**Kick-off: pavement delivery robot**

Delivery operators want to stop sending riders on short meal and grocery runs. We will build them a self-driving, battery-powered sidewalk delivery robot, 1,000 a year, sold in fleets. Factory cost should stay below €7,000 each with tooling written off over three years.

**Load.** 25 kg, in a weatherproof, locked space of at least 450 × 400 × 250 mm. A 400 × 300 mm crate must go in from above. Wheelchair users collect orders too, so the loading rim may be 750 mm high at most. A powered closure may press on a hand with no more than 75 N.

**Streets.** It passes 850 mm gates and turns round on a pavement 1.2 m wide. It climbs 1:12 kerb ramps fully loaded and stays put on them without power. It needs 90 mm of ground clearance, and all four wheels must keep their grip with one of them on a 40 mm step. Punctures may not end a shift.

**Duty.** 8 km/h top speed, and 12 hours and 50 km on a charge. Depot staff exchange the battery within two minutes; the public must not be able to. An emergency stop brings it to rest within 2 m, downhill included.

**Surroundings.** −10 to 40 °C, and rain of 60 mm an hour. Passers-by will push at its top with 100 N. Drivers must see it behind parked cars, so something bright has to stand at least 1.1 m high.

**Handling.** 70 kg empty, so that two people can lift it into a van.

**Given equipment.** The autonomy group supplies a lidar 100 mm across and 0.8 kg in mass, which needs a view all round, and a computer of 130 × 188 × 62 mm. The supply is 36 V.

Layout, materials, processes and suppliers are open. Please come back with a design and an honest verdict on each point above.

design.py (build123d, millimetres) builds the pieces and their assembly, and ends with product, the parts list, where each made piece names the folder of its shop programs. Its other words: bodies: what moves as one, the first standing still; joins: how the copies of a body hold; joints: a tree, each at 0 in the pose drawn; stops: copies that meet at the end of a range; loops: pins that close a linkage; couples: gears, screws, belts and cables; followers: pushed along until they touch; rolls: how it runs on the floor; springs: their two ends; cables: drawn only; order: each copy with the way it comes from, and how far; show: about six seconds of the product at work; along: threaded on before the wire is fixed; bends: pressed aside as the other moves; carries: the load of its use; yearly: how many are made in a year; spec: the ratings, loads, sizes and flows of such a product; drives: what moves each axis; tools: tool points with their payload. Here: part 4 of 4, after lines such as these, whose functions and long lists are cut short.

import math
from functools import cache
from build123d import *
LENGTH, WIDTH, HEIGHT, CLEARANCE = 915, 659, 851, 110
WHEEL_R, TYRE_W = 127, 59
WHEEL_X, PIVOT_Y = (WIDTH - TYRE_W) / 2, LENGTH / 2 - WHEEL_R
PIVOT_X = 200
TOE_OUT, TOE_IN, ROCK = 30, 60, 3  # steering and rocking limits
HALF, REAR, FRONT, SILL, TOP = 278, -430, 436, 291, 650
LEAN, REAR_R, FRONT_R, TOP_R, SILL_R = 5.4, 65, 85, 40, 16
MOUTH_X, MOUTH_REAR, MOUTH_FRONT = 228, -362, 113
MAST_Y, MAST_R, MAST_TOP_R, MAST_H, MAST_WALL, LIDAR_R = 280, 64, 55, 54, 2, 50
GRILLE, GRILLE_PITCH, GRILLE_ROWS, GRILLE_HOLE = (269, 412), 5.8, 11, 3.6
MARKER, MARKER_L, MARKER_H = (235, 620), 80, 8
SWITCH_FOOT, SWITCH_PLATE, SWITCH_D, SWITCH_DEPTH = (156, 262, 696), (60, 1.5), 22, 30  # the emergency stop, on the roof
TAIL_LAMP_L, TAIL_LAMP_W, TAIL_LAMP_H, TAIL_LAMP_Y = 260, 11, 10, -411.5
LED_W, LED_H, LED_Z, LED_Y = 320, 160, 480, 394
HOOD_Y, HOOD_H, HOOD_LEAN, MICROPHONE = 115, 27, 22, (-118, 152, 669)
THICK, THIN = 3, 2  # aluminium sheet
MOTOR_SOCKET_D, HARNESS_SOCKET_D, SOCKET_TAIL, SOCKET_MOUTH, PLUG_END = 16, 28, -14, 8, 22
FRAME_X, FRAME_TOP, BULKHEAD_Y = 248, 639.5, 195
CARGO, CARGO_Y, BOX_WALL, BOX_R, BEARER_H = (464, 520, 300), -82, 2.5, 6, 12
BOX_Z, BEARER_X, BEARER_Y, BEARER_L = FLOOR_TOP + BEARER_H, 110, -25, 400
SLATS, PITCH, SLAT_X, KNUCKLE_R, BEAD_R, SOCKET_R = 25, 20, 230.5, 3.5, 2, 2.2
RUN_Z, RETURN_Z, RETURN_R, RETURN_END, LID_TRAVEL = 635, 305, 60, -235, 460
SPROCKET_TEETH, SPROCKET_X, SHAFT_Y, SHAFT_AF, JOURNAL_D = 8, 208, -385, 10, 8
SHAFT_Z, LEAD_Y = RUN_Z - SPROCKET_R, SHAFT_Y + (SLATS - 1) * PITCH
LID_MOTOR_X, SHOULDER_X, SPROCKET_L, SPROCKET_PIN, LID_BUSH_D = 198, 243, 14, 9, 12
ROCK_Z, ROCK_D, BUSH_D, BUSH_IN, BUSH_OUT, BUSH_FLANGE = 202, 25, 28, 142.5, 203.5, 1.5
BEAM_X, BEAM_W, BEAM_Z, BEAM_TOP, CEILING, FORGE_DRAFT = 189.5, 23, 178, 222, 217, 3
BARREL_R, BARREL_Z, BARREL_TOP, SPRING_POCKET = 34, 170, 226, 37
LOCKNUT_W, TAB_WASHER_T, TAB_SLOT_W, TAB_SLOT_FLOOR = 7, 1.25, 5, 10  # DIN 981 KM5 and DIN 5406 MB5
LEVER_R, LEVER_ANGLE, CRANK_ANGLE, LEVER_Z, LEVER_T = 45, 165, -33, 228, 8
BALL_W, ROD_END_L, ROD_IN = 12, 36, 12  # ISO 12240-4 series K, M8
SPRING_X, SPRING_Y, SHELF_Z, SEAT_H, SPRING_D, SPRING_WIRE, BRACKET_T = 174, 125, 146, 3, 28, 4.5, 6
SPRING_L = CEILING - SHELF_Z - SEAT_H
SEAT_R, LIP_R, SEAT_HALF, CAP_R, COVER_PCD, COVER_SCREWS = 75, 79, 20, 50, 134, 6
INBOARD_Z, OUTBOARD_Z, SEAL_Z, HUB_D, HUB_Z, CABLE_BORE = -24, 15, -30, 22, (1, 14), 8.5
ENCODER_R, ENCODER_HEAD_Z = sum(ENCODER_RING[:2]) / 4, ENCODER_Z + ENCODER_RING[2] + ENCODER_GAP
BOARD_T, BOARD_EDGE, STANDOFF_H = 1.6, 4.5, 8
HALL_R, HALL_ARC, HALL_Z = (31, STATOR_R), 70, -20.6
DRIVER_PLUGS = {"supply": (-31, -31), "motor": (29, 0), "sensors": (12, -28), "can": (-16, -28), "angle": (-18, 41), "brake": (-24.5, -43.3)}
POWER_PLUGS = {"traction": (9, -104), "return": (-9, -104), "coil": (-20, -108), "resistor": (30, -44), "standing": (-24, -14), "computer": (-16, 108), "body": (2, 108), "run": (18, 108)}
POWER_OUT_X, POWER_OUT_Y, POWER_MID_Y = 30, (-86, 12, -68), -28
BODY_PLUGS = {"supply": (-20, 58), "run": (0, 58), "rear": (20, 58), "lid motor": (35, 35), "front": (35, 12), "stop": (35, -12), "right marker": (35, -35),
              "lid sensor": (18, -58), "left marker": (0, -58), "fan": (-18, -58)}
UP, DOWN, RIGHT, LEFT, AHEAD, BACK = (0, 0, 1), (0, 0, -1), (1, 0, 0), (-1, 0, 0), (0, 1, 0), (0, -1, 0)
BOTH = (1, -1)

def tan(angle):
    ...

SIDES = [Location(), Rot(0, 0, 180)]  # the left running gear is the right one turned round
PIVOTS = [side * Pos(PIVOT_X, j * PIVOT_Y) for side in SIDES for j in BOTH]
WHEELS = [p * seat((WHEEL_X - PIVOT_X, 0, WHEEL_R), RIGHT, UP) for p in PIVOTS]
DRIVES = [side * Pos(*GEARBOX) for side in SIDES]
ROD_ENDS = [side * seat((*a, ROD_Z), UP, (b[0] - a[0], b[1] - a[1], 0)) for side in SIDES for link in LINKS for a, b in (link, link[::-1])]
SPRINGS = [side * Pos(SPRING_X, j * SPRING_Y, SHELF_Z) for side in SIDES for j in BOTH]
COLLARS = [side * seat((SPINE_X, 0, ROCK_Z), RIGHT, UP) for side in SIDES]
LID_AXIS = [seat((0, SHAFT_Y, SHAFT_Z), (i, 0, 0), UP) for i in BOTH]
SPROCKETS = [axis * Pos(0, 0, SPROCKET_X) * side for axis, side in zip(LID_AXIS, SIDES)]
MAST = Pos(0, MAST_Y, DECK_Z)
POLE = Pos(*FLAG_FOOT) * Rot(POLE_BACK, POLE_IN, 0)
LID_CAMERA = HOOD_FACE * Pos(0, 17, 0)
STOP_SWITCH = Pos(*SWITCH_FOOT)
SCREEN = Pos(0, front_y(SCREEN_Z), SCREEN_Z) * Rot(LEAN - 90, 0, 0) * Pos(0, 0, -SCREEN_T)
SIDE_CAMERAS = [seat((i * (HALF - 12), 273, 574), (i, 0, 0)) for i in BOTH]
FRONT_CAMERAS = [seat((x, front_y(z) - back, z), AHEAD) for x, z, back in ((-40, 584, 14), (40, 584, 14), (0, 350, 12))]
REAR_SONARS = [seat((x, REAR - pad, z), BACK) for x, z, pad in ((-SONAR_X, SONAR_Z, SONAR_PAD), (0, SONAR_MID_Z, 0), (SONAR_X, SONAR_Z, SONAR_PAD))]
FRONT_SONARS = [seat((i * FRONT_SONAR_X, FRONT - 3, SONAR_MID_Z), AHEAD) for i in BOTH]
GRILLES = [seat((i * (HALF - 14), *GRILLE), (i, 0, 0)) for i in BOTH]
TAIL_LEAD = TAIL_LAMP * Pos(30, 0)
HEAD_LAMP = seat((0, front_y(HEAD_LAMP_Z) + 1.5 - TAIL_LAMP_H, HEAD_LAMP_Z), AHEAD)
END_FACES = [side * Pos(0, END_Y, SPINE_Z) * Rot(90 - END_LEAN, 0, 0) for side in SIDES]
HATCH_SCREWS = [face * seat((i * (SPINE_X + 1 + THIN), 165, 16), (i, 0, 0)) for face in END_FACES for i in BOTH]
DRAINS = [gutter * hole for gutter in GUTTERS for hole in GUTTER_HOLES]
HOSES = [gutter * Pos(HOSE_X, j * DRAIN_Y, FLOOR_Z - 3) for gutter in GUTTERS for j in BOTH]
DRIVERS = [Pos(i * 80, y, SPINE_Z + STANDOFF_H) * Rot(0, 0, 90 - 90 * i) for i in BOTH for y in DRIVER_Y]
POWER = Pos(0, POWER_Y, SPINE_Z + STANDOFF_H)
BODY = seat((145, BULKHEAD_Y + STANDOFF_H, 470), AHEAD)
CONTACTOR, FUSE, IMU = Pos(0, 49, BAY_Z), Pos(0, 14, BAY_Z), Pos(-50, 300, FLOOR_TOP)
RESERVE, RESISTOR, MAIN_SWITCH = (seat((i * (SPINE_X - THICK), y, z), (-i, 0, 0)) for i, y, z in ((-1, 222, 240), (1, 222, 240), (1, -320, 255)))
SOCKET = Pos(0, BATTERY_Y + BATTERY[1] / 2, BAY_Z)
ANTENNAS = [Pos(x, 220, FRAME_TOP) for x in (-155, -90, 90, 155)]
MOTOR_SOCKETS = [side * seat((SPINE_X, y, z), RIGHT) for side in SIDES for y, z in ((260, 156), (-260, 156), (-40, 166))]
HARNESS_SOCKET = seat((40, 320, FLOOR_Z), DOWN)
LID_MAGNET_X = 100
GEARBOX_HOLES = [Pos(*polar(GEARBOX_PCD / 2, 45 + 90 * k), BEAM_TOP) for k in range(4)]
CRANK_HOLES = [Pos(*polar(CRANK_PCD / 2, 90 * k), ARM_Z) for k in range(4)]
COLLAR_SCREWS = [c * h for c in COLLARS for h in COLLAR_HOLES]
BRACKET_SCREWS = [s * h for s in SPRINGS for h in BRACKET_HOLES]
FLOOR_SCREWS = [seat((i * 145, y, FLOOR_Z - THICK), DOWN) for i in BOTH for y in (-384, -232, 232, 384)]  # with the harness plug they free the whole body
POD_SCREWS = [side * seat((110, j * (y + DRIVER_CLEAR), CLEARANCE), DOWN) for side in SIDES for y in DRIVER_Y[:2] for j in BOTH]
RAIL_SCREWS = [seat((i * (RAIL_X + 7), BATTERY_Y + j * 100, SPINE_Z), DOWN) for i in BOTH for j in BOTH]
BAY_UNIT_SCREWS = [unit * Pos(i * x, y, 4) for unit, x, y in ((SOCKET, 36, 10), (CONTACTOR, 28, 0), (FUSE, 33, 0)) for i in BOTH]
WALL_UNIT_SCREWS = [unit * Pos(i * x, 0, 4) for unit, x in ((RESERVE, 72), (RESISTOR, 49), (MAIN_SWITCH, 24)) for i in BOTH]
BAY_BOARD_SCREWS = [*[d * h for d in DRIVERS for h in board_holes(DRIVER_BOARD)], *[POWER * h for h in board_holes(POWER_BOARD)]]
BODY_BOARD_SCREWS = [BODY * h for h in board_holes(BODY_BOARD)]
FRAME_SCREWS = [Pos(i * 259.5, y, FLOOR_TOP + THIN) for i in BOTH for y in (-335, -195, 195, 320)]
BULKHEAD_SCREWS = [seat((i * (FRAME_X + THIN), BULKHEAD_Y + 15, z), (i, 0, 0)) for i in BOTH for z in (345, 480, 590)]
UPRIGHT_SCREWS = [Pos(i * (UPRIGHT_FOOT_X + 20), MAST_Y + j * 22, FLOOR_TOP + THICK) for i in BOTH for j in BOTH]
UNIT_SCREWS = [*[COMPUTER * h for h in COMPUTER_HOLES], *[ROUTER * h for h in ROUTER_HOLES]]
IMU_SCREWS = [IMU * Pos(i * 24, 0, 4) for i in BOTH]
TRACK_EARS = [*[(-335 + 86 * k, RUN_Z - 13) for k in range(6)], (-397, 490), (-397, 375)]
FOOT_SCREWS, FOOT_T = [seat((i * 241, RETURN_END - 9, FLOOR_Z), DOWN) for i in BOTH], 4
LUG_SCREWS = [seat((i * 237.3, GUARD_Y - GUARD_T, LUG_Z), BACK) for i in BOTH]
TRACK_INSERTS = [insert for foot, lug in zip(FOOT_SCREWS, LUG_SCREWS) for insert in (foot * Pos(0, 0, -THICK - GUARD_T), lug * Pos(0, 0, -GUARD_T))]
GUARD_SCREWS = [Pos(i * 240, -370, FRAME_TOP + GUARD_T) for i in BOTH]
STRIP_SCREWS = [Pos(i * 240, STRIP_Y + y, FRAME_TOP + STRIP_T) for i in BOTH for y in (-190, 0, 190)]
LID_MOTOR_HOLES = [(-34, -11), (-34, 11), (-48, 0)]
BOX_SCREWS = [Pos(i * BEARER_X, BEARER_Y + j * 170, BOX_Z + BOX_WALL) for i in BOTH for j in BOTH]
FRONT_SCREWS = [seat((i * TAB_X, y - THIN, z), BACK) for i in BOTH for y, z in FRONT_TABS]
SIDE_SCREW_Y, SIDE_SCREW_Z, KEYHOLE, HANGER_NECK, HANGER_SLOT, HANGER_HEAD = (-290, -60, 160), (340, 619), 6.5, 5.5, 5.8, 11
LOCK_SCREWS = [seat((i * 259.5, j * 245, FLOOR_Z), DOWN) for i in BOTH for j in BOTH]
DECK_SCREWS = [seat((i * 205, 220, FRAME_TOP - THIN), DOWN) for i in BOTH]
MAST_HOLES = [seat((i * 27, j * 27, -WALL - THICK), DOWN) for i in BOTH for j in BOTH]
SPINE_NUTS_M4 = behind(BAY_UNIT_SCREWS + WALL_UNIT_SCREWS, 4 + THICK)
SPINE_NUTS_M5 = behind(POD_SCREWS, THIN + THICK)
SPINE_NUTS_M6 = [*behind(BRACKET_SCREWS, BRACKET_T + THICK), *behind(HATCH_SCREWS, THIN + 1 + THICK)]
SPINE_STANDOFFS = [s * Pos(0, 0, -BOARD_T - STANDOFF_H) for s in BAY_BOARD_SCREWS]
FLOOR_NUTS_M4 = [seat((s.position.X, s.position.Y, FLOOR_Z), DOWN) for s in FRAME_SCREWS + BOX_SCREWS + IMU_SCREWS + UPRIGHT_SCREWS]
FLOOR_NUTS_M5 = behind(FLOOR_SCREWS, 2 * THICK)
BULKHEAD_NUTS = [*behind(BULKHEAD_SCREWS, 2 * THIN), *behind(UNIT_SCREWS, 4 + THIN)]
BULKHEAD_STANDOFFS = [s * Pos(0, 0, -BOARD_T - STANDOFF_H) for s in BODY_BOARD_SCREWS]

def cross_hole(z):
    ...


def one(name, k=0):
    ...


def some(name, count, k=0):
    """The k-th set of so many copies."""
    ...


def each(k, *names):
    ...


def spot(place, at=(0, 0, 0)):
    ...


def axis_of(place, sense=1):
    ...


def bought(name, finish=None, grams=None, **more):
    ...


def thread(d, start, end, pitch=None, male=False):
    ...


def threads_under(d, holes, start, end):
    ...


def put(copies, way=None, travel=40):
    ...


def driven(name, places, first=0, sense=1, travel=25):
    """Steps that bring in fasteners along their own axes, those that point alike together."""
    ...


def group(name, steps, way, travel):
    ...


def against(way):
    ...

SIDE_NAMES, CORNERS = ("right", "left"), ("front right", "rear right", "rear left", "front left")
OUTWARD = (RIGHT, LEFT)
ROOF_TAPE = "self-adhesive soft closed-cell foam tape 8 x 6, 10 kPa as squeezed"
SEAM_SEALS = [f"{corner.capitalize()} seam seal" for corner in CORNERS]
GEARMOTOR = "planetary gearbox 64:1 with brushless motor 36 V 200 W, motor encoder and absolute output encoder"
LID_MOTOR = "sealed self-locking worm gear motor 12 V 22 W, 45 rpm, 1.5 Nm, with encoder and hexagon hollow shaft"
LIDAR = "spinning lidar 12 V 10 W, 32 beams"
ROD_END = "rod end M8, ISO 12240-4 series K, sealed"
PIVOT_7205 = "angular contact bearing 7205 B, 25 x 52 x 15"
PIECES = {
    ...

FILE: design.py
    "Axle nut": bought("all-metal locknut DIN 980, M16 x 1.5", "zinc steel", material="steel C45", threads=[thread(16, (0, 0, 0), (0, 0, 16), 1.5)]),
    "Pivot bearing inner ring": bought(PIVOT_7205, "steel", 50, material="bearing steel 100Cr6"),
    "Pivot bearing outer ring": bought(PIVOT_7205, "steel", 80, material="bearing steel 100Cr6"),
    "Pivot seal": bought("lip seal DIN 3760, 32 x 45 x 7", "black rubber", 10, material="rubber NBR"),
    "Pivot circlip": bought("circlip DIN 472, 52 x 2", "blackened steel", material="spring steel", flexible=True),
    "Pivot tab washer": bought("tab washer DIN 5406 MB5", "steel", material="steel DC01"),
    "Pivot locknut": bought("bearing nut DIN 981 KM5, M25 x 1.5", "steel", material="steel C45", threads=[thread(25, (0, 0, 0), (0, 0, LOCKNUT_W), 1.5)]),
    "Pivot cap": bought("end cap seal 52 x 6.5", "black rubber", 14, material="rubber NBR"),
    "Kingpin washer": bought("hardened washer 8.4 x 24 x 4", "blackened steel", material="steel C45"),
    "Rocker bush": bought("flanged plain bush 25 x 28 x 21.5, PTFE-lined", "bronze", 25, material="phosphor bronze"),
    "Outer rocker bush": bought("plain bush 25 x 28 x 20, PTFE-lined", "bronze", 20, material="phosphor bronze"),
    "Damper lining": bought("friction lining ring 27 x 38 x 3", "#4a3b30 plastic", 3, material="phenolic laminate"),
    "Disc spring": bought("disc spring DIN 2093 C 50 x 25.4 x 1.25, 2.85 high when free, 1500 N as fitted", "zinc steel", material="spring steel"),
    "Bump stop": bought("polyurethane buffer 14 x 8", "black rubber", material="TPU"),
    "Gearbox": bought(GEARMOTOR, "steel", 640, threads=threads_under(5, GEARBOX_HOLES, 5, 15)),
    "Gearbox output": bought(GEARMOTOR, "steel", 210, threads=threads_under(5, CRANK_HOLES, LEVER_T, 19)),
    "Steering stator": bought(GEARMOTOR, "black paint", 250),
    "Steering rotor": bought(GEARMOTOR, "steel", 120),
    "Crank dowel": bought("ISO2338 5x14"),
    "Stop sleeve": bought("flanged compression limiter 4.2 x 6 x 7", "blackened steel", material="stainless steel 304"),
    "Lever buffer": bought("polyurethane buffer ring 13 x 22 x 14.5, 95 Shore A", "black rubber", material="TPU"),
    "Buffer sleeve": bought("flanged compression limiter 8.2 x 13 x 16", "blackened steel", material="stainless steel 304"),
    "Rod end": bought(ROD_END, "blackened steel", 38, material="steel C45", threads=[thread(8, (ROD_END_L, 0, 0), (20, 0, 0))]),
    "Rod end ball": bought(ROD_END, "steel", 9, material="bearing steel 100Cr6"),
    "Rod end spacer": bought("hardened rod end spacer 8.2 x 12 x 5", "blackened steel", material="steel C45"),
    "Jam nut": bought("ISO4035 M8"),
    "Lid motor": bought(LID_MOTOR, "zinc steel", 330, threads=[thread(4, (u, v, 0), (u, v, -11)) for u, v in LID_MOTOR_HOLES]),
    "Lid motor hub": bought(LID_MOTOR, "brass", 40),
    "Lid bush": bought("slit polymer clip bearing for 2 mm sheet, 8 x 12 x 8", "black plastic", material="PA6", flexible=True),
    "Lid shaft clip": bought("DIN6799 6"),
    "Sprocket pin": bought("spring pin ISO 8752, 3 x 16", "stainless steel", material="stainless steel 304"),
    "Lid magnet": bought("MAGNET 6x3"),
    "Lid sensor": bought("reed sensor, sealed", "black plastic", 6),
    "Drain nozzle": bought("solvent-weld elbow nipple for a 6 mm hose", "black plastic", material="PVC"),
    "Drain hose": bought("soft PVC hose 6 x 8", "black plastic", material="PVC", flexible=True),
    "Box drain": bought("flanged drain spout 12 x 24", "black plastic", material="ABS"),
    "Battery": bought("lithium-ion battery 36 V 40 Ah 1440 Wh with protection board, thermistor, CAN gauge and soft-start enable input", "#22252a plastic", 7800),
    "Battery socket": bought("floating blind-mate battery connector 80 A with CAN and enable contacts", "black plastic", 70),
    "Battery buffer": bought("rubber buffer 25 x 21", "black rubber", material="rubber EPDM"),
    "End gasket": bought("self-adhesive closed-cell foam tape 10 x 6", "black rubber", material="foam"),
    "Hatch screw": bought("security shoulder screw 8 x 5, M6, with a keyed drive", "blackened steel", material="stainless steel 304", threads=[thread(6, (0, 0, -5.1), (0, 0, -13.1), male=True)]),
    "Hatch pin": bought("self-clinching pilot pin 5 x 10", "stainless steel", material="stainless steel 303"),
    "Contactor": bought("sealed contactor 60 A, coil 12 V 2 W", "black plastic", 130),
    "Main fuse": bought("fuses 50 A and 30 A, 58 V, in a covered twin holder", "black plastic", 70),
    "Reserve battery": bought("DC uninterruptible supply 30 A with a 24 V 50 Wh lithium-ion reserve, charger, protection board, thermistor and enable input", "#22252a plastic", 550),
    "Brake resistor": bought("aluminium-clad brake resistor 2.7 ohm, bears 100 W", "aluminium", 120),
    "Main switch": bought("sealed two-pole rotary switch 60 V 2 A", "red plastic", 50),
    "Stop switch": bought("sealed latching emergency stop switch with a red 40 mm mushroom, normally closed, 12 V 1 A", "red plastic", 40, threads=[thread(SWITCH_D, (0, 0, 0), (0, 0, -14), 1, male=True)]),
    "Stop switch plate": bought("yellow backing plate 60 x 1.5 for a 22 mm emergency stop switch", "#f7c600 plastic", 4),
    "Stop switch nut": bought("panel nut M22 x 1", "nickel", material="brass C360", threads=[thread(SWITCH_D, (0, 0, 0), (0, 0, 3), 1)]),
    "Thermal pad": bought("thermal gap pad 46 x 46 x 5", "#8fa6c9 plastic", 30, material="silicone"),
    "Computer": bought("embedded GPU computer 12 V 30 W on its heat sink", "black paint", 1500, material="aluminium 6063-T6"),
    "Router": bought("LTE and Wi-Fi router with satellite receiver 12 V 4 W", "aluminium", 290),
    "Antenna": bought("self-adhesive antenna", "black plastic", 25),
    "Inertial unit": bought("inertial measurement unit", "orange paint", 60),
    "Lidar": bought(LIDAR, "#08080c plastic", 740, threads=[thread(4, (*spot(h)[:2], 0), (*spot(h)[:2], 12)) for h in MAST_HOLES]),
    "Lidar cap": bought(LIDAR, "chrome", 60),
    "Lidar seal": bought("ORING 86x2"),
    "Camera": bought("sealed fisheye camera module 1 W", "black plastic", 35),
    "Camera gasket": bought("self-adhesive closed-cell foam ring 16 x 23 x 12", "black rubber", material="foam"),
    **{name: bought(ROOF_TAPE, "grey rubber", material="foam") for name in ("Deck gasket", "Strip gasket")},
    "Seam gasket": bought("self-adhesive soft closed-cell foam pad 10 x 20 x 6", "grey rubber", material="foam"),
    **{name: bought("self-adhesive EPDM drain channel profile 18 x 6 with a sealing lip", "grey rubber", material="rubber EPDM") for name in SEAM_SEALS},
    "Microphone": bought("waterproof microphone capsule 3 mm", "black plastic", 0.1),
    "Lid camera": bought("sealed bullet camera 10 mm 1 W", "black plastic", 10),
    "Rear sonar": bought("sealed ultrasonic sensor 18 mm", "black plastic", 14),
    "Front sonar": bought("sealed ultrasonic sensor 18 mm", "black plastic", 14),
    "LED panel": bought("LED matrix module 320 x 160, 12 V 6 W", "black plastic", 420),
    "Marker light": bought("LED strip 12 V 0.5 W", "red plastic", 2),
    "Tail light": bought("LED strip 12 V 1.5 W, red", "red plastic", 6),
    "Head light": bought("LED strip 12 V 3 W, white", "white plastic", 6),
    "Lamp wire seal": bought("single wire seal 1.8 x 4.4 x 6", "black rubber", material="silicone"),
    "Speaker": bought("weatherproof speaker 80 mm, 4 ohm", "black plastic", 160),
    "Fan": bought("fan 80 x 15, 12 V 1 W", "black plastic", 60),
    "Fan guard": bought("wire finger guard for an 80 mm fan", "chrome", material="mild steel S235"),
    "Fan filter": bought("water-repellent filter foam disc for an 80 mm fan", "black rubber", material="foam"),
    "Vent mesh": bought("self-adhesive water-repellent vent mesh 72 x 42", "black plastic", 1),
    "Seat sign": bought("self-adhesive plastic sign 80 x 40 x 0.5 that forbids sitting on the shutter", "#f7c600 plastic", 2),
    "Flag pole": bought("pultruded fibreglass rod 6 mm", "white plastic", 34, material="fibreglass"),
    "Flag washer": bought("ISO7089 M8"),
    "Flag nut": bought("all-metal locknut DIN 980, M8", "zinc steel", material="steel C45", threads=[thread(8, (0, 0, 0), (0, 0, 8))]),
    "Motor socket": bought("sealed hybrid panel socket M16 with leads, three 15 A contacts and signals", "black plastic", 25, threads=[thread(MOTOR_SOCKET_D, (0, 0, SOCKET_MOUTH), (0, 0, -THICK), 1, male=True)]),
    "Motor socket nut": bought("panel nut M16 x 1", "nickel", material="brass C360", threads=[thread(MOTOR_SOCKET_D, (0, 0, 0), (0, 0, 3), 1)]),
    "Motor plug": bought("sealed push-pull hybrid plug 13 mm, three 15 A contacts and signals", "black plastic", 10),
    "Harness socket": bought("sealed panel socket M28 with leads, 12 contacts of 10 A", "black plastic", 45, threads=[thread(HARNESS_SOCKET_D, (0, 0, SOCKET_MOUTH), (0, 0, -THICK), 1, male=True)]),
    "Harness socket nut": bought("panel nut M28 x 1", "nickel", material="brass C360", threads=[thread(HARNESS_SOCKET_D, (0, 0, 0), (0, 0, 3), 1)]),
    "Harness plug": bought("sealed push-pull plug 25 mm, 12 contacts of 10 A", "black plastic", 25),
    "Spine nut M4": bought("CLINCH M4"),
    "Spine nut M5": bought("CLINCH M5"),
    "Spine nut M6": bought("CLINCH M6"),
    "Floor nut M4": bought("CLINCH M4"),
    "Floor nut M5": bought("CLINCH M5"),
    "Pod pin": bought("self-clinching pilot pin 5 x 10", "stainless steel", material="stainless steel 303"),
    "Bulkhead nut": bought("CLINCH M4"),
    "Spine standoff": bought("STANDOFF M3x8"),
    "Bulkhead standoff": bought("STANDOFF M3x8"),
    "Collar set screw": bought("ISO4026 M5x20"),
    "Cover screw": bought("ISO7380 M4x12", "blackened steel"),
    "Kingpin screw": bought("ISO7380 M8x16", "blackened steel"),
    "Rod end screw": bought("ISO7380 M8x25", "blackened steel"),
    "Axle screw": bought("ISO7380 M8x20"),
    "Gearbox screw": bought("ISO7380 M5x12"),
    "Crank screw": bought("ISO4762 M5x16"),
    "Collar screw": bought("ISO4762 M6x12"),
    "Bracket screw": bought("ISO7380 M6x16"),
    "Post screw": bought("ISO7380 M6x20"),
    "Stop screw": bought("ISO7380 M4x16", "blackened steel"),
    "Buffer screw": bought("ISO7380 M8x30", "blackened steel"),
    "Floor screw": bought("ISO7380 M5x10", "blackened steel"),
    "Pod screw": bought("ISO7380 M5x8", "blackened steel"),
    "Rail screw": bought("TAPPING 4.2x13"),
    "Bay unit screw": bought("ISO7380 M4x10"),
    "Board screw": bought("ISO7380 M3x6"),
    "Frame screw": bought("ISO7380 M4x8"),
    "Bulkhead screw": bought("ISO7380 M4x8"),
    "Unit screw": bought("ISO7380 M4x8"),
    "Upright screw": bought("ISO7380 M4x10"),
    "Inertial unit screw": bought("ISO7380 M4x10"),
    "Track insert": bought("INSERT M3x4"),
    "Foot screw": bought("ISO7380 M3x8"),
    "Lug screw": bought("ISO7380 M3x5"),
    "Gutter rivet": bought("closed-end blind rivet ISO 15975, 3.2 x 9.5", "aluminium", material="aluminium 1050-H14", set=True),
    "Box screw": bought("sealing button screw M4 x 20 with an O-ring under its head", "stainless steel", material="stainless steel 304", threads=[thread(4, (0, 0, 0), (0, 0, -20), male=True)]),
    "Lid motor screw": bought("ISO4762 M4x60"),
    "Track screw": bought("TAPPING 4.2x13"),
    "Track slide screw": bought("shoulder screw for plastics 4.2 x 13", "zinc steel", material="bolt steel 23MnB4", threads=[thread(4.2, (0, 0, -THIN), (0, 0, -13), -1.4, male=True)]),
    "Strip screw": bought("TAPPING 2.9x9.5"),
    "Mast screw": bought("ISO4762 M4x70"),
    "Deck screw": bought("TAPPING 4.2x13"),
    "Panel screw": bought("TAPPING 4.2x13"),
    "Hanger screw": bought("keyhole shoulder screw for plastics 4.2 x 16", "zinc steel", material="bolt steel 23MnB4", threads=[thread(4.2, (0, 0, -THIN), (0, 0, -16), -1.4, male=True)]),
    "Panel lock screw": bought("TAPPING 3.5x19"),
    "Door screw": bought("TAPPING 3.5x9.5"),
    "Camera screw": bought("TAPPING 2.9x9.5"),
    "Speaker screw": bought("TAPPING 2.9x13"),
    "Fan screw": bought("TAPPING 2.9x25"),
    "LED panel screw": bought("TAPPING 3.5x13"),
}
for name, piece in PIECES.items():
    if "bought" not in piece:
        piece.setdefault("folder", name.lower().replace(" ", "_"))

BODIES, JOINTS, JOINS, LOOPS, COUPLES, DRIVE_LIST, STOP_LIST, SPRING_LIST = {"frame": ["Spine-1"]}, [], [], [], [], [], [], []
for s, side in enumerate(SIDE_NAMES):
    carrier, crank, rotor, rocker, steering = (f"{side} {what}" for what in ("carrier", "crank", "steering rotor", "rocker", "steering"))
    BODIES[carrier] = [*each(s, "Carrier", "Gearbox", "Steering stator", "Rocker bush", "Outer rocker bush", "Damper lining"),
                       *some("Spring cap", 2, s), *some("Bump stop", 2, s), *some("Pivot bearing outer ring", 4, s), *some("Pivot seal", 2, s),
                       *some("Pivot circlip", 2, s), *some("Pivot cap", 2, s), *some("Steering stop", 2, s), *some("Stop sleeve", 4, s), *some("Stop screw", 4, s), *some("Gearbox screw", 4, s),
                       *some("Lever buffer", 2, s), *some("Buffer sleeve", 2, s), *some("Buffer screw", 2, s)]
    BODIES[crank] = [*each(s, "Crank", "Crank dowel", "Gearbox output"), *some("Crank screw", 4, s), *[one(name, 4 * s + k) for name in ("Rod end ball", "Rod end spacer", "Rod end screw") for k in (0, 2)]]
    BODIES[rotor] = each(s, "Steering rotor")
    JOINTS += [{"name": rocker, "type": "hinge", "on": "frame", "moves": carrier, "at": spot(SIDES[s], (SPRING_X, 0, ROCK_Z)), "axis": OUTWARD[s], "range": [-ROCK, ROCK]},
               {"name": steering, "type": "hinge", "on": carrier, "moves": crank, "at": spot(DRIVES[s], (0, 0, CEILING)), "axis": UP, "range": [-TOE_OUT, TOE_IN]},
               {"name": rotor, "type": "hinge", "on": carrier, "moves": rotor, "at": spot(DRIVES[s], (0, 0, BARREL_Z)), "axis": UP}]
    COUPLES.append({"follows": rotor, "drive": steering, "ratio": 64, "between": each(s, "Steering rotor", "Gearbox output"), "unit": True})
    DRIVE_LIST.append({"joint": steering, "by": each(s, "Steering stator", "Steering rotor"), "rated": 35, "peak": 70, "speed": 270})
    JOINS += [[copy, one("Carrier", s), "press"] for name, count in (("Rocker bush", 1), ("Outer rocker bush", 1), ("Pivot seal", 2), ("Pivot cap", 2)) for copy in some(name, count, s)]
    JOINS += [[*each(s, "Crank dowel", "Crank"), "press"], [*each(s, "Damper lining", "Carrier"), "glue"]]
for k, corner in enumerate(CORNERS):
    s, far = divmod(k, 2)
    carrier, arm, wheel, rod = f"{SIDE_NAMES[s]} carrier", f"{corner} arm", f"{corner} wheel", f"{corner} tie rod"
    BODIES[arm] = [*each(k, "Arm", "Kingpin", "Kingpin key", "Kingpin washer", "Kingpin screw", "Steering lever", "Pivot locknut", "Wheel axle", "Axle key", "Axle nut", "Axle boot",
                         "Pivot tab washer", "Lever dowel", "Thrust washer", "Axle nut washer", "Cable seal",
                         "Brake body", "Stator key", "Stator core", "Stator winding", "Hall board", "Encoder head", "Inboard bearing inner ring", "Outboard bearing inner ring"),
                   *some("Pivot bearing inner ring", 2, k), *each(2 * k + 1, "Rod end ball", "Rod end spacer", "Rod end screw")]
    BODIES[wheel] = [*each(k, "Rim", "Tyre", "Motor cover", "Hub cap", "Magnet ring", "Brake disc", "Encoder ring", "Axle seal", "Cover seal", "Inboard bearing outer ring", "Outboard bearing outer ring"),
                     *some("Cover screw", COVER_SCREWS, k)]
    BODIES[rod] = [one(("Short tie rod", "Long tie rod")[far], s), *some("Rod end", 2, k), *some("Jam nut", 2, k)]
    JOINTS += [{"name": f"{corner} pivot", "type": "hinge", "on": carrier, "moves": arm, "at": spot(PIVOTS[k], (0, 0, ROCK_Z)), "axis": UP},
               {"name": wheel, "type": "hinge", "on": arm, "moves": wheel, "at": spot(WHEELS[k]), "axis": LEFT},
               {"name": rod, "type": "hinge", "on": f"{SIDE_NAMES[s]} crank", "moves": rod, "at": spot(ROD_ENDS[2 * k]), "axis": UP}]
    LOOPS.append({"between": [rod, arm], "at": spot(ROD_ENDS[2 * k + 1]), "axis": UP})
    DRIVE_LIST.append({"joint": wheel, "by": each(k, "Stator core", "Magnet ring"), "rated": 7, "peak": 20, "speed": 1002, "brake": True})
    STOP_LIST.append({"joint": f"{SIDE_NAMES[s]} rocker", "at": ROCK if far else -ROCK, "between": each(k, "Bump stop", "Spring post")})
    SPRING_LIST.append({"copy": one("Spring", k), "from": ["frame", spot(SPRINGS[k], (0, 0, SEAT_H))], "to": [carrier, spot(SPRINGS[k], (0, 0, SEAT_H + SPRING_L))]})
    JOINS += [[*each(k, a, b), how] for a, b, how in (
        ("Brake body", "Wheel axle", "press"), ("Stator core", "Brake body", "glue"), ("Hall board", "Stator winding", "glue"), ("Encoder head", "Brake body", "glue"),
        ("Inboard bearing outer ring", "Rim", "press"), ("Outboard bearing outer ring", "Motor cover", "press"), ("Axle seal", "Rim", "press"),
        ("Magnet ring", "Rim", "glue"), ("Encoder ring", "Rim", "glue"), ("Lever dowel", "Arm", "press"), ("Cable seal", "Wheel axle", "press"), ("Bump stop", "Spring cap", "glue"),
        ("Tyre", "Rim", "press"), ("Hub cap", "Motor cover", "glue"), ("Axle boot", "Arm", "press"))]

# The shutter: each slat hangs on the one before it and lies on the track by its weight.
LID_RATIO = SPROCKET_TEETH * PITCH / 360
BODIES["lead bar"] = ["Lead bar-1", "Lid magnet-1"]
BODIES["lid shaft"] = ["Lid shaft-1", "Lid motor hub-1", *some("Sprocket", 2), *some("Sprocket pin", 2), *some("Lid shaft clip", 2)]
JOINTS += [{"name": "lid", "type": "slide", "on": "frame", "moves": "lead bar", "at": [MOUTH_X, LEAD_Y, RUN_Z], "axis": BACK, "range": [0, LID_TRAVEL]},
           {"name": "lid shaft", "type": "hinge", "on": "frame", "moves": "lid shaft", "at": [FRAME_X, SHAFT_Y, SHAFT_Z], "axis": RIGHT, "range": [0, LID_TRAVEL / LID_RATIO],
            "holds_by": ["Lid motor-1", "Lid motor hub-1"]}]  # the worm locks the lid
for k in range(SLATS):
    sealed = k < SLATS - 1  # the last slat stays under the rear panel
    bent = 0 if sealed else 180 / SPROCKET_TEETH
    BODIES[f"slat {k + 1}"] = each(k, "Slat", *["Slat seal"] * sealed)
    JOINS += [[*each(k, "Slat seal", "Slat"), "glue"]] * sealed
    JOINTS.append({"name": f"slat {k + 1}", "type": "hinge", "on": f"slat {k}" if k else "lead bar", "moves": f"slat {k + 1}", "at": [0, LEAD_Y - k * PITCH, RUN_Z], "axis": RIGHT,
                   "range": [-0.2 if sealed else -1 - bent, 47 - bent], "limp": True})  # lying flat, it bears on its seal
COUPLES.append({"follows": "lid", "drive": "lid shaft", "ratio": LID_RATIO, "between": [one("Slat", SLATS - 2), "Sprocket-1"]})
DRIVE_LIST.append({"joint": "lid shaft", "by": ["Lid motor-1", "Lid motor hub-1"], "rated": 1.5, "peak": 1.76, "speed": 270})  # 7 W out of 22 W; the body board's current limit sets the peak

# Clinch parts hold by the sheet that flows into their undercut when they are pressed in
JOINS += [[copy, sheet, "press"] for name, places, sheet in (
    ("Spine nut M4", SPINE_NUTS_M4, "Spine-1"), ("Spine nut M5", SPINE_NUTS_M5, "Spine-1"), ("Spine nut M6", SPINE_NUTS_M6, "Spine-1"), ("Spine standoff", SPINE_STANDOFFS, "Spine-1"),
    ("Floor nut M4", FLOOR_NUTS_M4, "Floor-1"), ("Floor nut M5", FLOOR_NUTS_M5, "Floor-1"), ("Bulkhead nut", BULKHEAD_NUTS, "Bulkhead-1"),
    ("Bulkhead standoff", BULKHEAD_STANDOFFS, "Bulkhead-1"))
    for copy in some(name, len(places))]
JOINS += [*[[*each(k, "Motor plug", "Motor socket"), "press"] for k in range(len(MOTOR_SOCKETS))], ["Harness plug-1", "Harness socket-1", "press"]]
for s, hand in enumerate(("Right", "Left")):
    JOINS += [*[[pin, one("Pod", s), "press"] for pin in some("Pod pin", 2, s)], [one("Sprocket pin", s), "Lid shaft-1", "press"], [one("Lid bush", s), f"{hand} frame-1", "snap"],
              *[[copy, one("Gutter", s), how] for name, how in (("Gutter stop", "glue"), ("Drain nozzle", "glue"), ("Gutter rivet", "stake")) for copy in some(name, 2, s)],
              *[[*each(k, "Drain hose", "Drain nozzle"), "press"] for k in (2 * s, 2 * s + 1)],
              *[[copy, one("End plate", s), "press"] for copy in some("Hatch pin", 2, s)], [*each(s, "End gasket", "End plate"), "glue"],
              *[[*each(s, name, "Edge strip"), "glue"] for name in ("Strip gasket", "Seam gasket")],
              *[[f"{end} {SIDE_NAMES[s]} seam seal-1", f"{end} panel-1", "glue"] for end in ("Front", "Rear")],
              *[[insert, f"{hand} track-1", "press"] for insert in some("Track insert", 2, s)],  # knurled and melted in
              [one("Seat sign", s), f"{hand} panel-1", "glue"], [one("Marker lens", s), f"{hand} panel-1", "glue"], [*each(s, "Marker light", "Marker lens"), "glue"], [one("Flag clip", s), "Flag-1", "glue"]]
JOINS += [[*each(0, a, b), "glue"] for a, b in (
    ("Screen", "Front panel"), ("Camera bezel", "Deck"), ("Lid camera", "Deck"), ("Lid seal", "Deck"), ("Lid sensor", "Lid seal"), ("Lid magnet", "Lead bar"),
    ("Microphone", "Deck"), ("Deck gasket", "Deck"), ("Tail lens", "Floor"), ("Tail light", "Floor"), ("Flag pole", "Flag socket"), ("Flag sleeve", "Flag pole"), ("Flag", "Flag sleeve"),
    ("Head lens", "Front panel"), ("Head light", "Head lens"), ("Vent mesh", "Floor"), ("Fan filter", "Left panel"), ("Lid wiper", "Rear panel"), ("Box drain", "Cargo box"))]

# Antennas and thermal pads hold by their own adhesive faces, the sonars by sealant
JOINS += [[copy, base, "glue"] for name, places, base in (
    ("Antenna", ANTENNAS, "Bulkhead-1"), ("Thermal pad", DRIVERS, "Spine-1"), ("Rear sonar", REAR_SONARS, "Rear panel-1"), ("Front sonar", FRONT_SONARS, "Front panel-1"))
    for copy in some(name, len(places))]
JOINS += [[*each(k, "Camera gasket", "Camera"), "glue"] for k in range(5)]
JOINS += [["Lamp wire seal-1", "Floor-1", "press"], ["Battery buffer-1", "End plate-2", "glue"], ["Divider-1", "Cargo box-1", "rests"]]
BENDS = [["Lid seal-1", "Lead bar-1"], *[each(k, "Bump stop", "Spring post") for k in range(4)]]


def wheel_steps(k, out):
    inward = against(out)
    stator = [put(one("Wheel axle", k)), put(one("Stator key", k), UP), put(each(k, "Brake body", "Brake disc"), out), put(one("Encoder head", k), inward, 110),
              put(each(k, "Stator core", "Stator winding"), inward, 110), put(one("Hall board", k), inward)]
    cover = [put(one("Motor cover", k)), put(each(k, "Outboard bearing inner ring", "Outboard bearing outer ring"), inward), put(one("Cover seal", k), inward)]
    return [put(one("Rim", k)), put(one("Axle seal", k), out, 60), put(each(k, "Inboard bearing inner ring", "Inboard bearing outer ring"), out, 60),
            put(one("Encoder ring", k), out), put(one("Magnet ring", k), out),
            *group(f"{CORNERS[k]} stator", stator, out, 110), put(one("Tyre", k), out, 60), *group(f"{CORNERS[k]} cover", cover, out, 30),
            put(some("Cover screw", COVER_SCREWS, k), out), put(one("Hub cap", k), out), put(one("Thrust washer", k), inward, 70), put(one("Axle key", k), UP, 20), put(one("Cable seal", k), inward)]


def carrier_steps(s):
    out = OUTWARD[s]
    steps = [put(one("Carrier", s)), put(one("Rocker bush", s), against(out)), put(one("Outer rocker bush", s), out), put(one("Damper lining", s), out), put(some("Steering stop", 2, s), out),
             put(some("Stop sleeve", 4, s), out), put(some("Stop screw", 4, s), out), *[put(some(name, 2, s), UP) for name in ("Lever buffer", "Buffer sleeve", "Buffer screw")],
             put(each(s, "Gearbox", "Gearbox output", "Steering stator", "Steering rotor"), DOWN, 80), put(some("Gearbox screw", 4, s), UP),
             *group(f"{SIDE_NAMES[s]} crank", [put(one("Crank", s)), put(one("Crank dowel", s), DOWN)], UP, 40), put(some("Crank screw", 4, s), UP)]
    for k in (2 * s, 2 * s + 1):
        arm = [put(one("Arm", k)), put(one("Lever dowel", k), UP), *group(f"{CORNERS[k]} wheel", wheel_steps(k, out), out, 65),
               *[put(copy, against(out)) for copy in each(k, "Axle nut washer", "Axle nut", "Axle boot")]]
        steps += [put(one("Pivot seal", k), DOWN, 60), *[put(each(2 * k + i, "Pivot bearing inner ring", "Pivot bearing outer ring"), DOWN, 60) for i in (0, 1)], put(one("Pivot circlip", k), DOWN),
                  put(one("Kingpin", k), UP, 60), *[put(copy, DOWN) for copy in each(k, "Pivot tab washer", "Pivot locknut", "Pivot cap")], put(one("Steering lever", k), UP), put(one("Kingpin key", k), out),
                  *group(f"{CORNERS[k]} arm", arm, UP, 20), put(one("Kingpin washer", k), UP), put(one("Kingpin screw", k), UP)]
    return steps


def tie_rod_steps(k):
    rod = [put(one(("Short tie rod", "Long tie rod")[k % 2], k // 2))]
    for end in (2 * k, 2 * k + 1):
        way = list(-Plane(ROD_ENDS[end]).x_dir)
        rod += [put(one("Jam nut", end), way), put(each(end, "Rod end", "Rod end ball"), way)]
    return [put(some("Rod end spacer", 2, k), UP, 25), *group(f"{CORNERS[k]} tie rod", rod, UP, 30), *[put(screw, UP, 25) for screw in some("Rod end screw", 2, k)]]


def hung_carrier(s):
    out = OUTWARD[s]
    return [*group(f"{SIDE_NAMES[s]} running gear", carrier_steps(s), out, 150), *[put(copy, out) for copy in each(s, "Damper plate", "Disc spring", "Axle washer", "Axle screw")]]


def hung_end_plate(s):
    inward = axis_of(END_FACES[s])
    steps = [put(one("End plate", s)), put(some("Hatch pin", 2, s), DOWN, 12), put(one("End gasket", s), inward), *[put("Battery buffer-1", inward)] * s]
    return [*group(("nose plate", "hatch")[s], steps, DOWN, 20), *driven("Hatch screw", HATCH_SCREWS[2 * s:2 * s + 2], 2 * s)]


def frame_steps(s):
    hand, out = ("Right", "Left")[s], OUTWARD[s]
    gutter = [put(one("Gutter", s)), put(some("Gutter stop", 2, s), UP)]
    track = [put(f"{hand} track-1"), *driven("Track insert", TRACK_INSERTS[2 * s:2 * s + 2], 2 * s, travel=8),
             *group(f"{SIDE_NAMES[s]} gutter", gutter, against(out), 40), put(some("Gutter rivet", 2, s), out)]
    return [put(f"{hand} frame-1"), *group(f"{SIDE_NAMES[s]} track", track, against(out), 40), put(one("Track screw", s), out),
            put(some("Track slide screw", len(TRACK_EARS) - 1, s), out), put(some("Drain nozzle", 2, s), out)]


def seam_seal_steps(end):
    return [put(f"{end} {side} seam seal-1", against(out)) for side, out in zip(SIDE_NAMES, OUTWARD)]


def hung_panel(s):
    """The side panel's screw heads pass the frame's keyholes, and it drops into their slots."""
    name, inward = f"{SIDE_NAMES[s]} panel", against(OUTWARD[s])
    steps = [put(("Right panel-1", "Left panel-1")[s]), put(one("Seat sign", s), OUTWARD[s]), put(one("Marker lens", s), inward), put(one("Marker light", s), inward), put(one("Camera gasket", s), inward),
             put(one("Camera", s), inward), put(some("Camera screw", 2, s), inward), put(some("Hanger screw", 6, s), inward),
             *[put(copies, inward) for copies in (["Speaker-1", some("Speaker screw", 4)], ["Fan filter-1", "Fan-1", "Fan guard-1", some("Fan screw", 4)])[s]]]
    return [{"group": name, "steps": steps}, {"put": ["@" + name], "path": [[0, -KEYHOLE * tan(LEAN) / 2, KEYHOLE], [BOTH[s] * 60, 0, 0]]}]


def hung_pod(s):
    """The pod slides in between the wheels and rises, its pins entering the floor."""
    name, out = f"{SIDE_NAMES[s]} pod", OUTWARD[s]
    steps = [put(one("Pod", s)), put(some("Pod pin", 2, s), DOWN, 12), put(one("Sill door", s), out), put(some("Door screw", 2, s), against(out))]
    return [{"group": name, "steps": steps}, {"put": ["@" + name], "path": [[0, 0, -22], [BOTH[s] * 200, 0, 0]]}]


BODY_STEPS = [
    put("Floor-1"), *driven("Floor nut M4", FLOOR_NUTS_M4), *driven("Floor nut M5", FLOOR_NUTS_M5), put("Harness socket-1", UP), put("Harness socket nut-1", DOWN),
    put("Vent mesh-1", UP), put("Lamp wire seal-1", UP), put("Tail light-1", DOWN), put("Tail lens-1", DOWN),
    *[step for s in (0, 1) for step in group(f"{SIDE_NAMES[s]} side", frame_steps(s), UP, 40)], *driven("Frame screw", FRAME_SCREWS),
    put(some("Motor spacer", 3), LEFT), put(["Lid motor-1", "Lid motor hub-1"], LEFT), put(some("Lid motor screw", 3), RIGHT, 70),
    put(some("Sprocket", 2), BACK, 60), put("Lid shaft-1", LEFT, 530), *driven("Sprocket pin", [axis * cross_hole(SPROCKET_PIN) for axis in SPROCKETS]),
    *driven("Lid bush", LID_AXIS), put(some("Lid shaft clip", 2), DOWN, 15),
    put(some("Bearer", 2), UP), put("Cargo box-1", AHEAD, 800), *driven("Box screw", BOX_SCREWS), put("Box drain-1", UP), put("Divider-1", UP, 340),
    *group("shutter", [put("Lead bar-1"), put("Lid magnet-1", DOWN),
                       *[step for k in range(SLATS - 1) for step in group(f"sealed slat {k + 1}", [put(one("Slat", k)), put(one("Slat seal", k), UP)], RIGHT, 470)],
                       put(one("Slat", SLATS - 1), RIGHT, 470)], (0, -0.38, 0.92), 40),
    put(["Right guard-1", "Left guard-1"], BACK, 200), *driven("Foot screw", FOOT_SCREWS), *driven("Lug screw", LUG_SCREWS),
    put(some("Edge strip", 2), UP), *driven("Strip screw", STRIP_SCREWS + GUARD_SCREWS), put(some("Strip gasket", 2), UP), put(some("Seam gasket", 2), UP),
    *group("bulkhead", [put("Bulkhead-1"), *driven("Bulkhead nut", BULKHEAD_NUTS), *driven("Bulkhead standoff", BULKHEAD_STANDOFFS, sense=-1), put(["Body board-1", "Computer-1", "Router-1"], AHEAD),
                        *driven("Board screw", BODY_BOARD_SCREWS, len(BAY_BOARD_SCREWS)), *driven("Unit screw", UNIT_SCREWS), put(some("Antenna", 4), UP)], UP, 350),
    *driven("Bulkhead screw", BULKHEAD_SCREWS), put("Inertial unit-1", UP), *driven("Inertial unit screw", IMU_SCREWS),
    *group("deck", [put("Deck-1"), put("Camera bezel-1", axis_of(LID_CAMERA)), put("Lid camera-1", axis_of(LID_CAMERA, -1), 15), put("Lid seal-1", DOWN), put("Lid sensor-1", AHEAD),
                    put("Microphone-1", DOWN), put("Deck gasket-1", UP, 10),
                    put("Stop switch plate-1", UP), put("Stop switch-1", UP), put("Stop switch nut-1", DOWN),
                    put("Flag socket-1", axis_of(POLE)), put("Flag washer-1", axis_of(POLE, -1)), put("Flag nut-1", axis_of(POLE, -1)),
                    put(some("Mast upright", 2), DOWN, 80), put(some("Mast spacer", 4), UP), put("Mast-1", UP, 60), put("Lidar seal-1", UP), put(["Lidar-1", "Lidar cap-1"], UP),
                    put(some("Mast screw", 4), DOWN, 80)], UP, 360),
    *driven("Upright screw", UPRIGHT_SCREWS), *driven("Deck screw", DECK_SCREWS),
    *group("tail", [put("Rear panel-1"), put(some("Rear sonar", 3), BACK), put("Lid wiper-1", DOWN), *seam_seal_steps("Rear")], BACK, 110),
    *[{"put": some("Panel screw", 2, s), "path": [[0, 100, 0], [i * 60, 0, 0]]} for s, i in enumerate(BOTH)],
    *group("nose", [put("Front panel-1"), put(some("Front sonar", 2), AHEAD), put(some("Camera gasket", 5)[2:], BACK), put(some("Camera", 5)[2:], BACK), put(some("Camera screw", 10)[4:], BACK),
                    put("Head lens-1", BACK), put("Head light-1", BACK), *seam_seal_steps("Front"),
                    put("LED panel-1", BACK), put(some("LED panel screw", 4), BACK), put("Screen-1", axis_of(SCREEN))], AHEAD, 140), *driven("Panel screw", FRONT_SCREWS[:2], 4), *driven("Panel screw", FRONT_SCREWS[2:], 6),
    put(some("Drain hose", 4), DOWN, 330), *[step for s in (0, 1) for step in hung_panel(s)], *driven("Panel lock screw", LOCK_SCREWS),
]
ORDER = [
    put("Spine-1"), *driven("Spine nut M4", SPINE_NUTS_M4), *driven("Spine nut M5", SPINE_NUTS_M5), *driven("Spine nut M6", SPINE_NUTS_M6), *driven("Spine standoff", SPINE_STANDOFFS, sense=-1),
    *driven("Axle collar", COLLARS), *driven("Collar screw", COLLAR_SCREWS), *[put(some("Spring bracket", 2, s), OUTWARD[s]) for s in (0, 1)], *driven("Bracket screw", BRACKET_SCREWS),
    put(some("Battery rail", 2), UP, 200), *driven("Rail screw", RAIL_SCREWS), put(["Battery socket-1", "Contactor-1", "Main fuse-1"], UP, 200), *driven("Bay unit screw", BAY_UNIT_SCREWS),
    put(some("Thermal pad", 6), UP, 200), put([*some("Driver board", 6), "Power board-1"], UP, 200), *driven("Board screw", BAY_BOARD_SCREWS),
    *driven("Motor socket", MOTOR_SOCKETS, sense=-1), *driven("Motor socket nut", MOTOR_SOCKETS),
    put("Reserve battery-1", RIGHT), put(["Brake resistor-1", "Main switch-1"], LEFT), *driven("Bay unit screw", WALL_UNIT_SCREWS, len(BAY_UNIT_SCREWS)),
    put("Cross axle-1", RIGHT, 360), *[{"put": [one("Collar set screw", s)], "path": [[0, 0, 25], [i * 60, 0, 0]]} for s, i in enumerate(BOTH)],
    *hung_carrier(0), *hung_carrier(1), *driven("Motor plug", MOTOR_SOCKETS, travel=10),
    put(some("Spring post", 4), UP, 85), put(some("Post screw", 4), DOWN, 25), put(some("Spring", 4), UP, 80),
    *[step for k, corner in enumerate(CORNERS) for step in group(f"{corner} spring cap", [put(one("Spring cap", k)), put(one("Bump stop", k), DOWN)], UP, 40)],
    *[step for k in range(4) for step in tie_rod_steps(k)],
    *group("body", BODY_STEPS, UP, 60), *driven("Floor screw", FLOOR_SCREWS), put("Harness plug-1", DOWN, 15),
    *[step for s in (0, 1) for step in hung_pod(s)], *driven("Pod screw", POD_SCREWS),
    put("Battery-1", BACK, 400), *hung_end_plate(0), *hung_end_plate(1),
    *group("flag", [put("Flag pole-1"), put("Flag sleeve-1", axis_of(POLE), 200), put("Flag-1", (1, 1, 0)), put(some("Flag clip", 2), (1, 1, 0))], axis_of(POLE), 40),
]


def cable(d, *route, finish="black rubber", bodies=()):
    """A cable through the corners of its route, bent to 3.2 diameters; bodies carry its first corners."""
    points, through = [Vector(*p) for p in route], []
    for k, point in enumerate(points):
        body = bodies[k] if k < len(bodies) else "frame"
        ways = [(b - a).normalized() for a, b in zip(points[max(k - 1, 0):k + 1], points[max(k, 1):k + 2])]
        reach = 3.2 * d * tan(ways[0].get_angle(ways[-1]) / 2)
        through += [[body, list(point + way * (sense * reach)), list(way)] for way, sense in zip(ways, (-1, 1))]
    return {"d": d, "finish": finish, "through": through}


def plug(board, at, lead, high=7):
    """A cable's end in a board's socket, and its first corner above it."""
    return [spot(board, (*at, BOARD_T + high)), spot(board, (*at, BOARD_T + high + lead))]


def body_plug(name, lead=16):
    return plug(BODY, BODY_PLUGS[name], lead)


def motor_plug(socket):
    return [spot(socket, (0, 0, PLUG_END + 23)), spot(socket, (0, 0, PLUG_END))]


def wheel_cable(k):
    """From the winding through the hollow axle, in a slack loop under the pivot, to its plug in the spine's wall."""
    i, j = (math.copysign(1, v) for v in spot(PIVOTS[k])[:2])
    loop = [(i * x, j * y, z) for x, y, z in ((190, PIVOT_Y, WHEEL_R), (158, 345, 130), (146, 310, 134), (186, 288, 140))]
    return cable(5.5, spot(WHEELS[k], (24, 0, -3)), spot(WHEELS[k], (-1.2, 0, -3)), spot(WHEELS[k], (0, 0, -60)), *loop, *motor_plug(MOTOR_SOCKETS[k + k // 2]), bodies=4 * [f"{CORNERS[k]} arm"])


def wheel_leads(k):
    """From the winding's terminal to the Hall board's pads, to the encoder and to the brake's coil."""
    routes = [*[[(27, 4 * j, -6), (27.5, 10 * j, -6), (27.5, 10 * j, -14), (30.7, 11.2 * j, HALL_Z + BOARD_T)] for j in BOTH],
              [(26, 4, -3), (24, 13, -3), (14, ENCODER_R, -3), (7, ENCODER_R, -3)], [(25, -4, -4), (23, -13, -4), (14, -20, -4), (14, -20, HUB_Z[0])]]
    return [cable(1.2, *[spot(WHEELS[k], p) for p in route], bodies=4 * [f"{CORNERS[k]} arm"]) for route in routes]


def steering_cable(s):
    loop = [spot(SIDES[s], p) for p in ((177, 40, 152), (168, 22, 150), (185, -12, 156))]
    return cable(5.5, *loop, *motor_plug(MOTOR_SOCKETS[3 * s + 2]), bodies=[f"{SIDE_NAMES[s]} carrier"])


def socket_lead(socket, driver):
    """From a socket in the spine's wall to its driver; where the two are close, in a loop."""
    (x, y, z), end = spot(socket, (0, 0, SOCKET_TAIL)), plug(driver, DRIVER_PLUGS["motor"], 0, 12)[0]
    i = math.copysign(1, x)
    way = [(i * 101, y, z), (i * 101, end[1] - 30, z)] if y < end[1] else [(i * 82, y, z), (i * 82, end[1], z + 30)]
    return cable(4, (x, y, z), *way, (*end[:2], way[-1][2]), end)


def harness(d, at, below, above, rise):
    """A cable from the chassis to the harness plug, and on from its socket in the floor."""
    x, y, z = spot(Pos(*at) * HARNESS_SOCKET)
    return [cable(d, *below, (x, y, z - PLUG_END - 25), (x, y, z - PLUG_END)), cable(d, (x, y, z - SOCKET_TAIL), (x, y, z - SOCKET_TAIL + rise), *above)]


# Supply:
#   36 V traction, 4 x 12.5 = 50 A peak, 18 A rated: battery, 80 A socket, 50 A fuse, contactor, 6 mm2 to an 85 A screw terminal on the power
#     board, a 15 A 58 V fuse for each wheel's driver. It is precharged through 22 ohm; from 45 V a chopper puts up to 750 W into the brake resistor.
#   36 V standing, 2 x 12 + 4 = 28 A peak, 16 A rated: 30 A fuse, uninterruptible supply, power board. It feeds the two steering drivers, each by a
#     15 A 58 V fuse, and by a 7 A fuse three 12 V 5 A converters. The 24 V reserve takes over if the battery cuts out or is changed.
#   Both return, 78 A peak and fused at 80 A together, by a second 85 A screw terminal and 16 mm2 to the battery's socket.
#   12 V computer, 3.3 A with speaker, microphone and inertial unit; 12 V sensors, 2.2 A, passed on by the computer to lidar, cameras,
#     router and LED panel; 12 V body, 3.2 A peak: lid motor (1.8 A, held to 2.1 A by a current limit in the board's circuit) by a 4 A fuse, and lamps, fan, sonars and the run line,
#     each lead by a resettable fuse that holds 0.5 A and trips at 1 A.
#   Each hub motor (4.4 A, 12.5 A peak) and steering motor (6 A, 12 A peak) has one cable, with Hall, encoder and thermistor cores, to a
#   socket in the spine's wall. A wheel's two brake cores (0.5 A) go on to its driver's brake plug, the steering's output encoder to the angle plug.
#   CAN joins drivers, battery, body board and computer. The main switch, behind the locked hatch, opens the enable lines of battery and reserve.
# Stop: the run line passes the stop switch on the roof, and a latch that the watchdog or a reset of the controller clears. It feeds
#   the contactor's coil and the switches of precharge, steering, lid and brakes, so all seven drives lose their supply as it drops.
#   A second latch keeps a press of the stop switch until the main switch is turned off and on by hand; no program can undo it.
# Brakes: without the run line, or without power, springs close a brake in each wheel: 4 x 4 Nm are 126 N, and the laden robot needs 84 N on 1:12.
#   A relay also puts 6.8 ohm across each motor: 3.7 A a contact at 8 km/h. Laden, both give 0.33 g at most, and stop it in 1.1 m (1.6 m down 1:12).
#   A dead robot is pushed aside against the brakes with 150 N. In service it parks with its wheels crossed as well.
# Charge: 12 h at 80 W standing and 50 km at 7.8 Wh/km, lifted brakes included, take 1350 of the battery's 1440 Wh.
RED = "red plastic"
CABLES = [
    cable(5, spot(SOCKET, (20, 10, 34)), spot(SOCKET, (20, 10, 55)), spot(FUSE, (20, 0, 55)), spot(FUSE, (20, 0, 28)), finish=RED),
    cable(5, spot(FUSE, (-20, 2, 28)), spot(FUSE, (-20, 2, 78)), spot(CONTACTOR, (-10, 0, 78)), spot(CONTACTOR, (-10, 0, 57)), finish=RED),
    cable(5, spot(CONTACTOR, (10, 0, 57)), spot(CONTACTOR, (10, 0, 80)), *plug(POWER, POWER_PLUGS["traction"], 66)[::-1], finish=RED),
    cable(7.5, spot(SOCKET, (-20, 10, 34)), spot(SOCKET, (-20, 10, 59)), (-34, 20, 174), (-30, 54, 174), *plug(POWER, POWER_PLUGS["return"], 45)[::-1]),
    cable(4, spot(FUSE, (0, 8, 28)), spot(FUSE, (0, 8, 110)), spot(RESERVE, (-102, -15, 20)), spot(RESERVE, (-64, -15, 20)), finish=RED),
    cable(6, spot(RESERVE, (-48, -15, 40)), *plug(POWER, POWER_PLUGS["standing"], 93, 10)[::-1], finish=RED),
    cable(4, spot(RESISTOR, (-42, 0, 13)), spot(RESISTOR, (-78, 0, 13)), *plug(POWER, POWER_PLUGS["resistor"], 108, 10)[::-1], finish=RED),
    cable(2, spot(MAIN_SWITCH, (17, 7, 13)), (114, -60, 248), spot(SOCKET, (10, 6, 133)), spot(SOCKET, (10, 6, 34))),
    cable(2, spot(MAIN_SWITCH, (17, -7, 13)), (114, -60, 262), spot(RESERVE, (-92, 22, 20)), spot(RESERVE, (-64, 22, 20))),
    *[cable(1.6, *[spot(CONTACTOR, (2 * i - 8, 14, z)) for z in (48, 65)], *plug(POWER * Pos(i, 0), POWER_PLUGS["coil"], 51)[::-1], finish=colour) for i, colour in zip(BOTH, ("black plastic", RED))],
    *[cable(4, *plug(POWER, (math.copysign(POWER_OUT_X, d.position.X), y), lead, 10), *plug(d, DRIVER_PLUGS["supply"], lead, 10)[::-1], finish=RED)
      for d, y, lead in zip(DRIVERS, 2 * POWER_OUT_Y, 2 * (20, 27, 34))],
    *[cable(3, *plug(DRIVERS[a] * Pos(3, 0), DRIVER_PLUGS["can"], 52), *plug(DRIVERS[b] * Pos(-3, 0), DRIVER_PLUGS["can"], 52)[::-1]) for a, b in ((5, 4), (4, 3), (0, 1), (1, 2))],
    *[cable(3, *plug(DRIVERS[k] * Pos(-3 * i, 0), DRIVER_PLUGS["can"], 52), spot(SOCKET, (3 * i, 14, 65)), spot(SOCKET, (3 * i, 14, 34))) for i, k in zip(BOTH, (0, 3))],
    *harness(3, (6, -4), plug(DRIVERS[2] * Pos(3, 0), DRIVER_PLUGS["can"], 70), [(95, 236, 395), *plug(BODY * Pos(-5, 0), BODY_PLUGS["supply"], 16)[::-1]], 15),
    *harness(5, (-5, -3), plug(POWER, POWER_PLUGS["computer"], 80, 10), [(30, 215, 328), (30, 215, 350)], 18),
    *harness(4, (-2, 5), plug(POWER, POWER_PLUGS["body"], 70, 10), [(88, 240, 412), *plug(BODY * Pos(6, 0), BODY_PLUGS["supply"], 24)[::-1]], 35),
    *harness(2.5, (5, 4), plug(POWER, POWER_PLUGS["run"], 60), [(105, 240, 385), *body_plug("run")[::-1]], 25),
    *[wheel_cable(k) for k in range(4)], steering_cable(0), steering_cable(1), *[lead for k in range(4) for lead in wheel_leads(k)],
    *[socket_lead(socket, DRIVERS[k]) for socket, k in zip(MOTOR_SOCKETS, (2, 0, 1, 3, 5, 4))],
    *[cable(2.5, plug(d, DRIVER_PLUGS["motor"], 0, 14)[0], *plug(d, DRIVER_PLUGS[name], 14)[::-1]) for name, boards in (("sensors", DRIVERS), ("angle", DRIVERS[1::3])) for d in boards],
    *[cable(2, plug(d, DRIVER_PLUGS["motor"], 0, 17)[0], *plug(d, DRIVER_PLUGS["brake"], 10)[::-1]) for d in DRIVERS[::3] + DRIVERS[2::3]],
    cable(3, *plug(BODY * Pos(-1, 0), BODY_PLUGS["supply"], 12), (65, 223.6, 412)),
    cable(1.5, MICROPHONE, *[(MICROPHONE[0], y, z) for y, z in ((MICROPHONE[1], 656), (242, 656), (242, 575))], (-27, 242, 550), (-27, 232, 530), (-27, 232, 510)),
    cable(6, (0, 220, 510), (0, 220, 560), (0, MAST_Y, 620), spot(MAST, (0, 0, MAST_H))),
    *[cable(3, (i * 20, 225, 510), (i * 20, 225, 584), spot(c, (0, 0, -45)), spot(c, (0, 0, -15))) for i, c in zip((-1, 1), FRONT_CAMERAS)],
    cable(3, (-10, 220, 350), (-10, 220, 334), spot(FRONT_CAMERAS[2], (0, 0, -45)), spot(FRONT_CAMERAS[2], (0, 0, -15))),
    *[cable(3, (i * 52, 210, 510), (i * 52, 210, 560), (i * 120, 232, 574), spot(c, (0, 0, -55)), spot(c, (0, 0, -15))) for i, c in zip(BOTH, SIDE_CAMERAS)],
    cable(3, (10, 230, 510), (10, 232, 595), (12, 252, 620), (12, 252, 660), spot(LID_CAMERA, (0, 0, -35)), spot(LID_CAMERA, (0, 0, -18))),
    cable(5, (-36, 225, 510), (-36, 225, 540), (-36, LED_Y - 8, 540)),
    cable(5, (-65, 212, 450), (-105, 212, 450)),
    cable(3, (-50, 215, 350), (-50, 215, 312), (-50, 283, 312)),
    cable(3, (65, 210, 365), (175, 215, 365), spot(GRILLES[0], (0, 0, -60)), spot(GRILLES[0], (0, 0, -30))),
    *[cable(2, (x, 215, 535), (x, 215, z), (a.position.X, 232, z), (a.position.X, 250, 628), spot(a, (0, 30, 4)), spot(a, (0, 15, 4))) for a, x, z in zip(ANTENNAS, (-172, -156, -140, -124), (604, 612, 606, 600))],
    cable(4, *body_plug("lid motor", 20), (228, 231, 400), (228, 231, 307), (228, 150, 307), (245.7, 100, 308), (245.7, 40, 322), (245.7, -378, 322), (245.7, -378, 430),
          (LID_MOTOR_X - 15, SHAFT_Y, 455), (LID_MOTOR_X - 15, SHAFT_Y, SHAFT_Z - 111)),
    cable(3, *body_plug("rear"), (222.5, 224, 370), (222.5, 224, 306), (222.5, -130, 306), (245.7, -200, 309), (245.7, -385, 309), spot(REAR_SONARS[2], (32, 0, -12)), spot(REAR_SONARS[2], (9, 0, -12))),
    *[cable(3, spot(a, (9, 0, -12)), spot(b, (-9, 0, -12))) for a, b in (REAR_SONARS[:2], REAR_SONARS[1:], FRONT_SONARS[::-1])],
    cable(2, spot(REAR_SONARS[1], (8, -4, -14)), spot(TAIL_LEAD, (0, 0, -18)), spot(TAIL_LEAD)),
    cable(2, *[spot(FRONT_SONARS[1], (0, 0, z)) for z in (-16, -32)], *[spot(HEAD_LAMP, (-110, 0, z)) for z in (-14, TAIL_LAMP_H - 4)]),
    cable(1.6, spot(STOP_SWITCH, (0, 0, SWITCH_PLATE[1] - SWITCH_DEPTH)), (*SWITCH_FOOT[:2], 560), *body_plug("stop", 40)[::-1]),
    cable(3, *body_plug("front", 40), spot(FRONT_SONARS[0], (0, 0, -50)), spot(FRONT_SONARS[0], (0, 0, -16))),
    *[cable(2, *body_plug(f"{side} marker", 24), (i * 215, 238, 552), (i * 260, 252, 596), (i * 260, 240, MARKER[1]), (i * (HALF - 3.5), 240, MARKER[1])) for i, side in zip(BOTH, SIDE_NAMES)],
    cable(2.5, *body_plug("fan", 29), (-195, 240, 522), (-225, GRILLE[0], 461), (22 - HALF, GRILLE[0], 461), (22 - HALF, GRILLE[0], GRILLE[1] + 40)),
    cable(2, *body_plug("lid sensor", 20), (122, 252, 600), (122, 252, 655), (LID_MAGNET_X, 170, 650), (LID_MAGNET_X, 140, RUN_Z), (LID_MAGNET_X, MOUTH_FRONT + 6, RUN_Z)),
]

SPOT_ANGLE = round(math.degrees(math.atan2(PIVOT_Y, PIVOT_X)), 1)  # all four wheel axes meet in the middle

product = {
    "name": "Four-wheel sidewalk delivery robot",
    "yearly": 1000,
    "pieces": PIECES,
    "bodies": BODIES,
    "joins": JOINS,
    "joints": JOINTS,
    "loops": LOOPS,
    "couples": COUPLES,
    "followers": [{"joint": f"slat {k + 1}", "between": [one("Slat", k), "Right track-1"], "toward": 1} for k in range(SLATS)],
    "bends": BENDS,
    "stops": STOP_LIST,
    "springs": SPRING_LIST,
    "drives": DRIVE_LIST,
    "rolls": {"along": AHEAD, "wheels": [[f"{corner} wheel", one("Tyre", k)] for k, corner in enumerate(CORNERS)]},
    "tools": [{"on": "Cargo box-1", "at": [0, CARGO_Y, BOX_Z + BOX_WALL], "payload_kg": 25}],
    "carries": [{"on": ["Cargo box-1"], "newtons": 245}],
    "cables": CABLES,
    "order": ORDER,
    "show": [
        {"move": {"roll": 700}, "seconds": 1.2},
        {"move": {"right steering": SPOT_ANGLE, "left steering": SPOT_ANGLE}, "seconds": 0.7},
        {"move": {"right steering": -TOE_OUT, "left steering": -TOE_OUT}, "seconds": 1},
        {"move": {"lid shaft": LID_TRAVEL / LID_RATIO}, "seconds": 4},
    ],
    "spec": {"size": [WIDTH, LENGTH, 1298], "grams": 70000, "volts": 36, "run_hours": 12,
             "flows": [{"of": "water", "bar": 0, "in": spot(DRAINS[0]), "out": spot(HOSES[0], (0, 0, 2)), "bore": 4}],
             "loads": [{"joint": "right steering", "newton_metres": 70}, {"joint": "front right wheel", "newton_metres": 20}]},
}
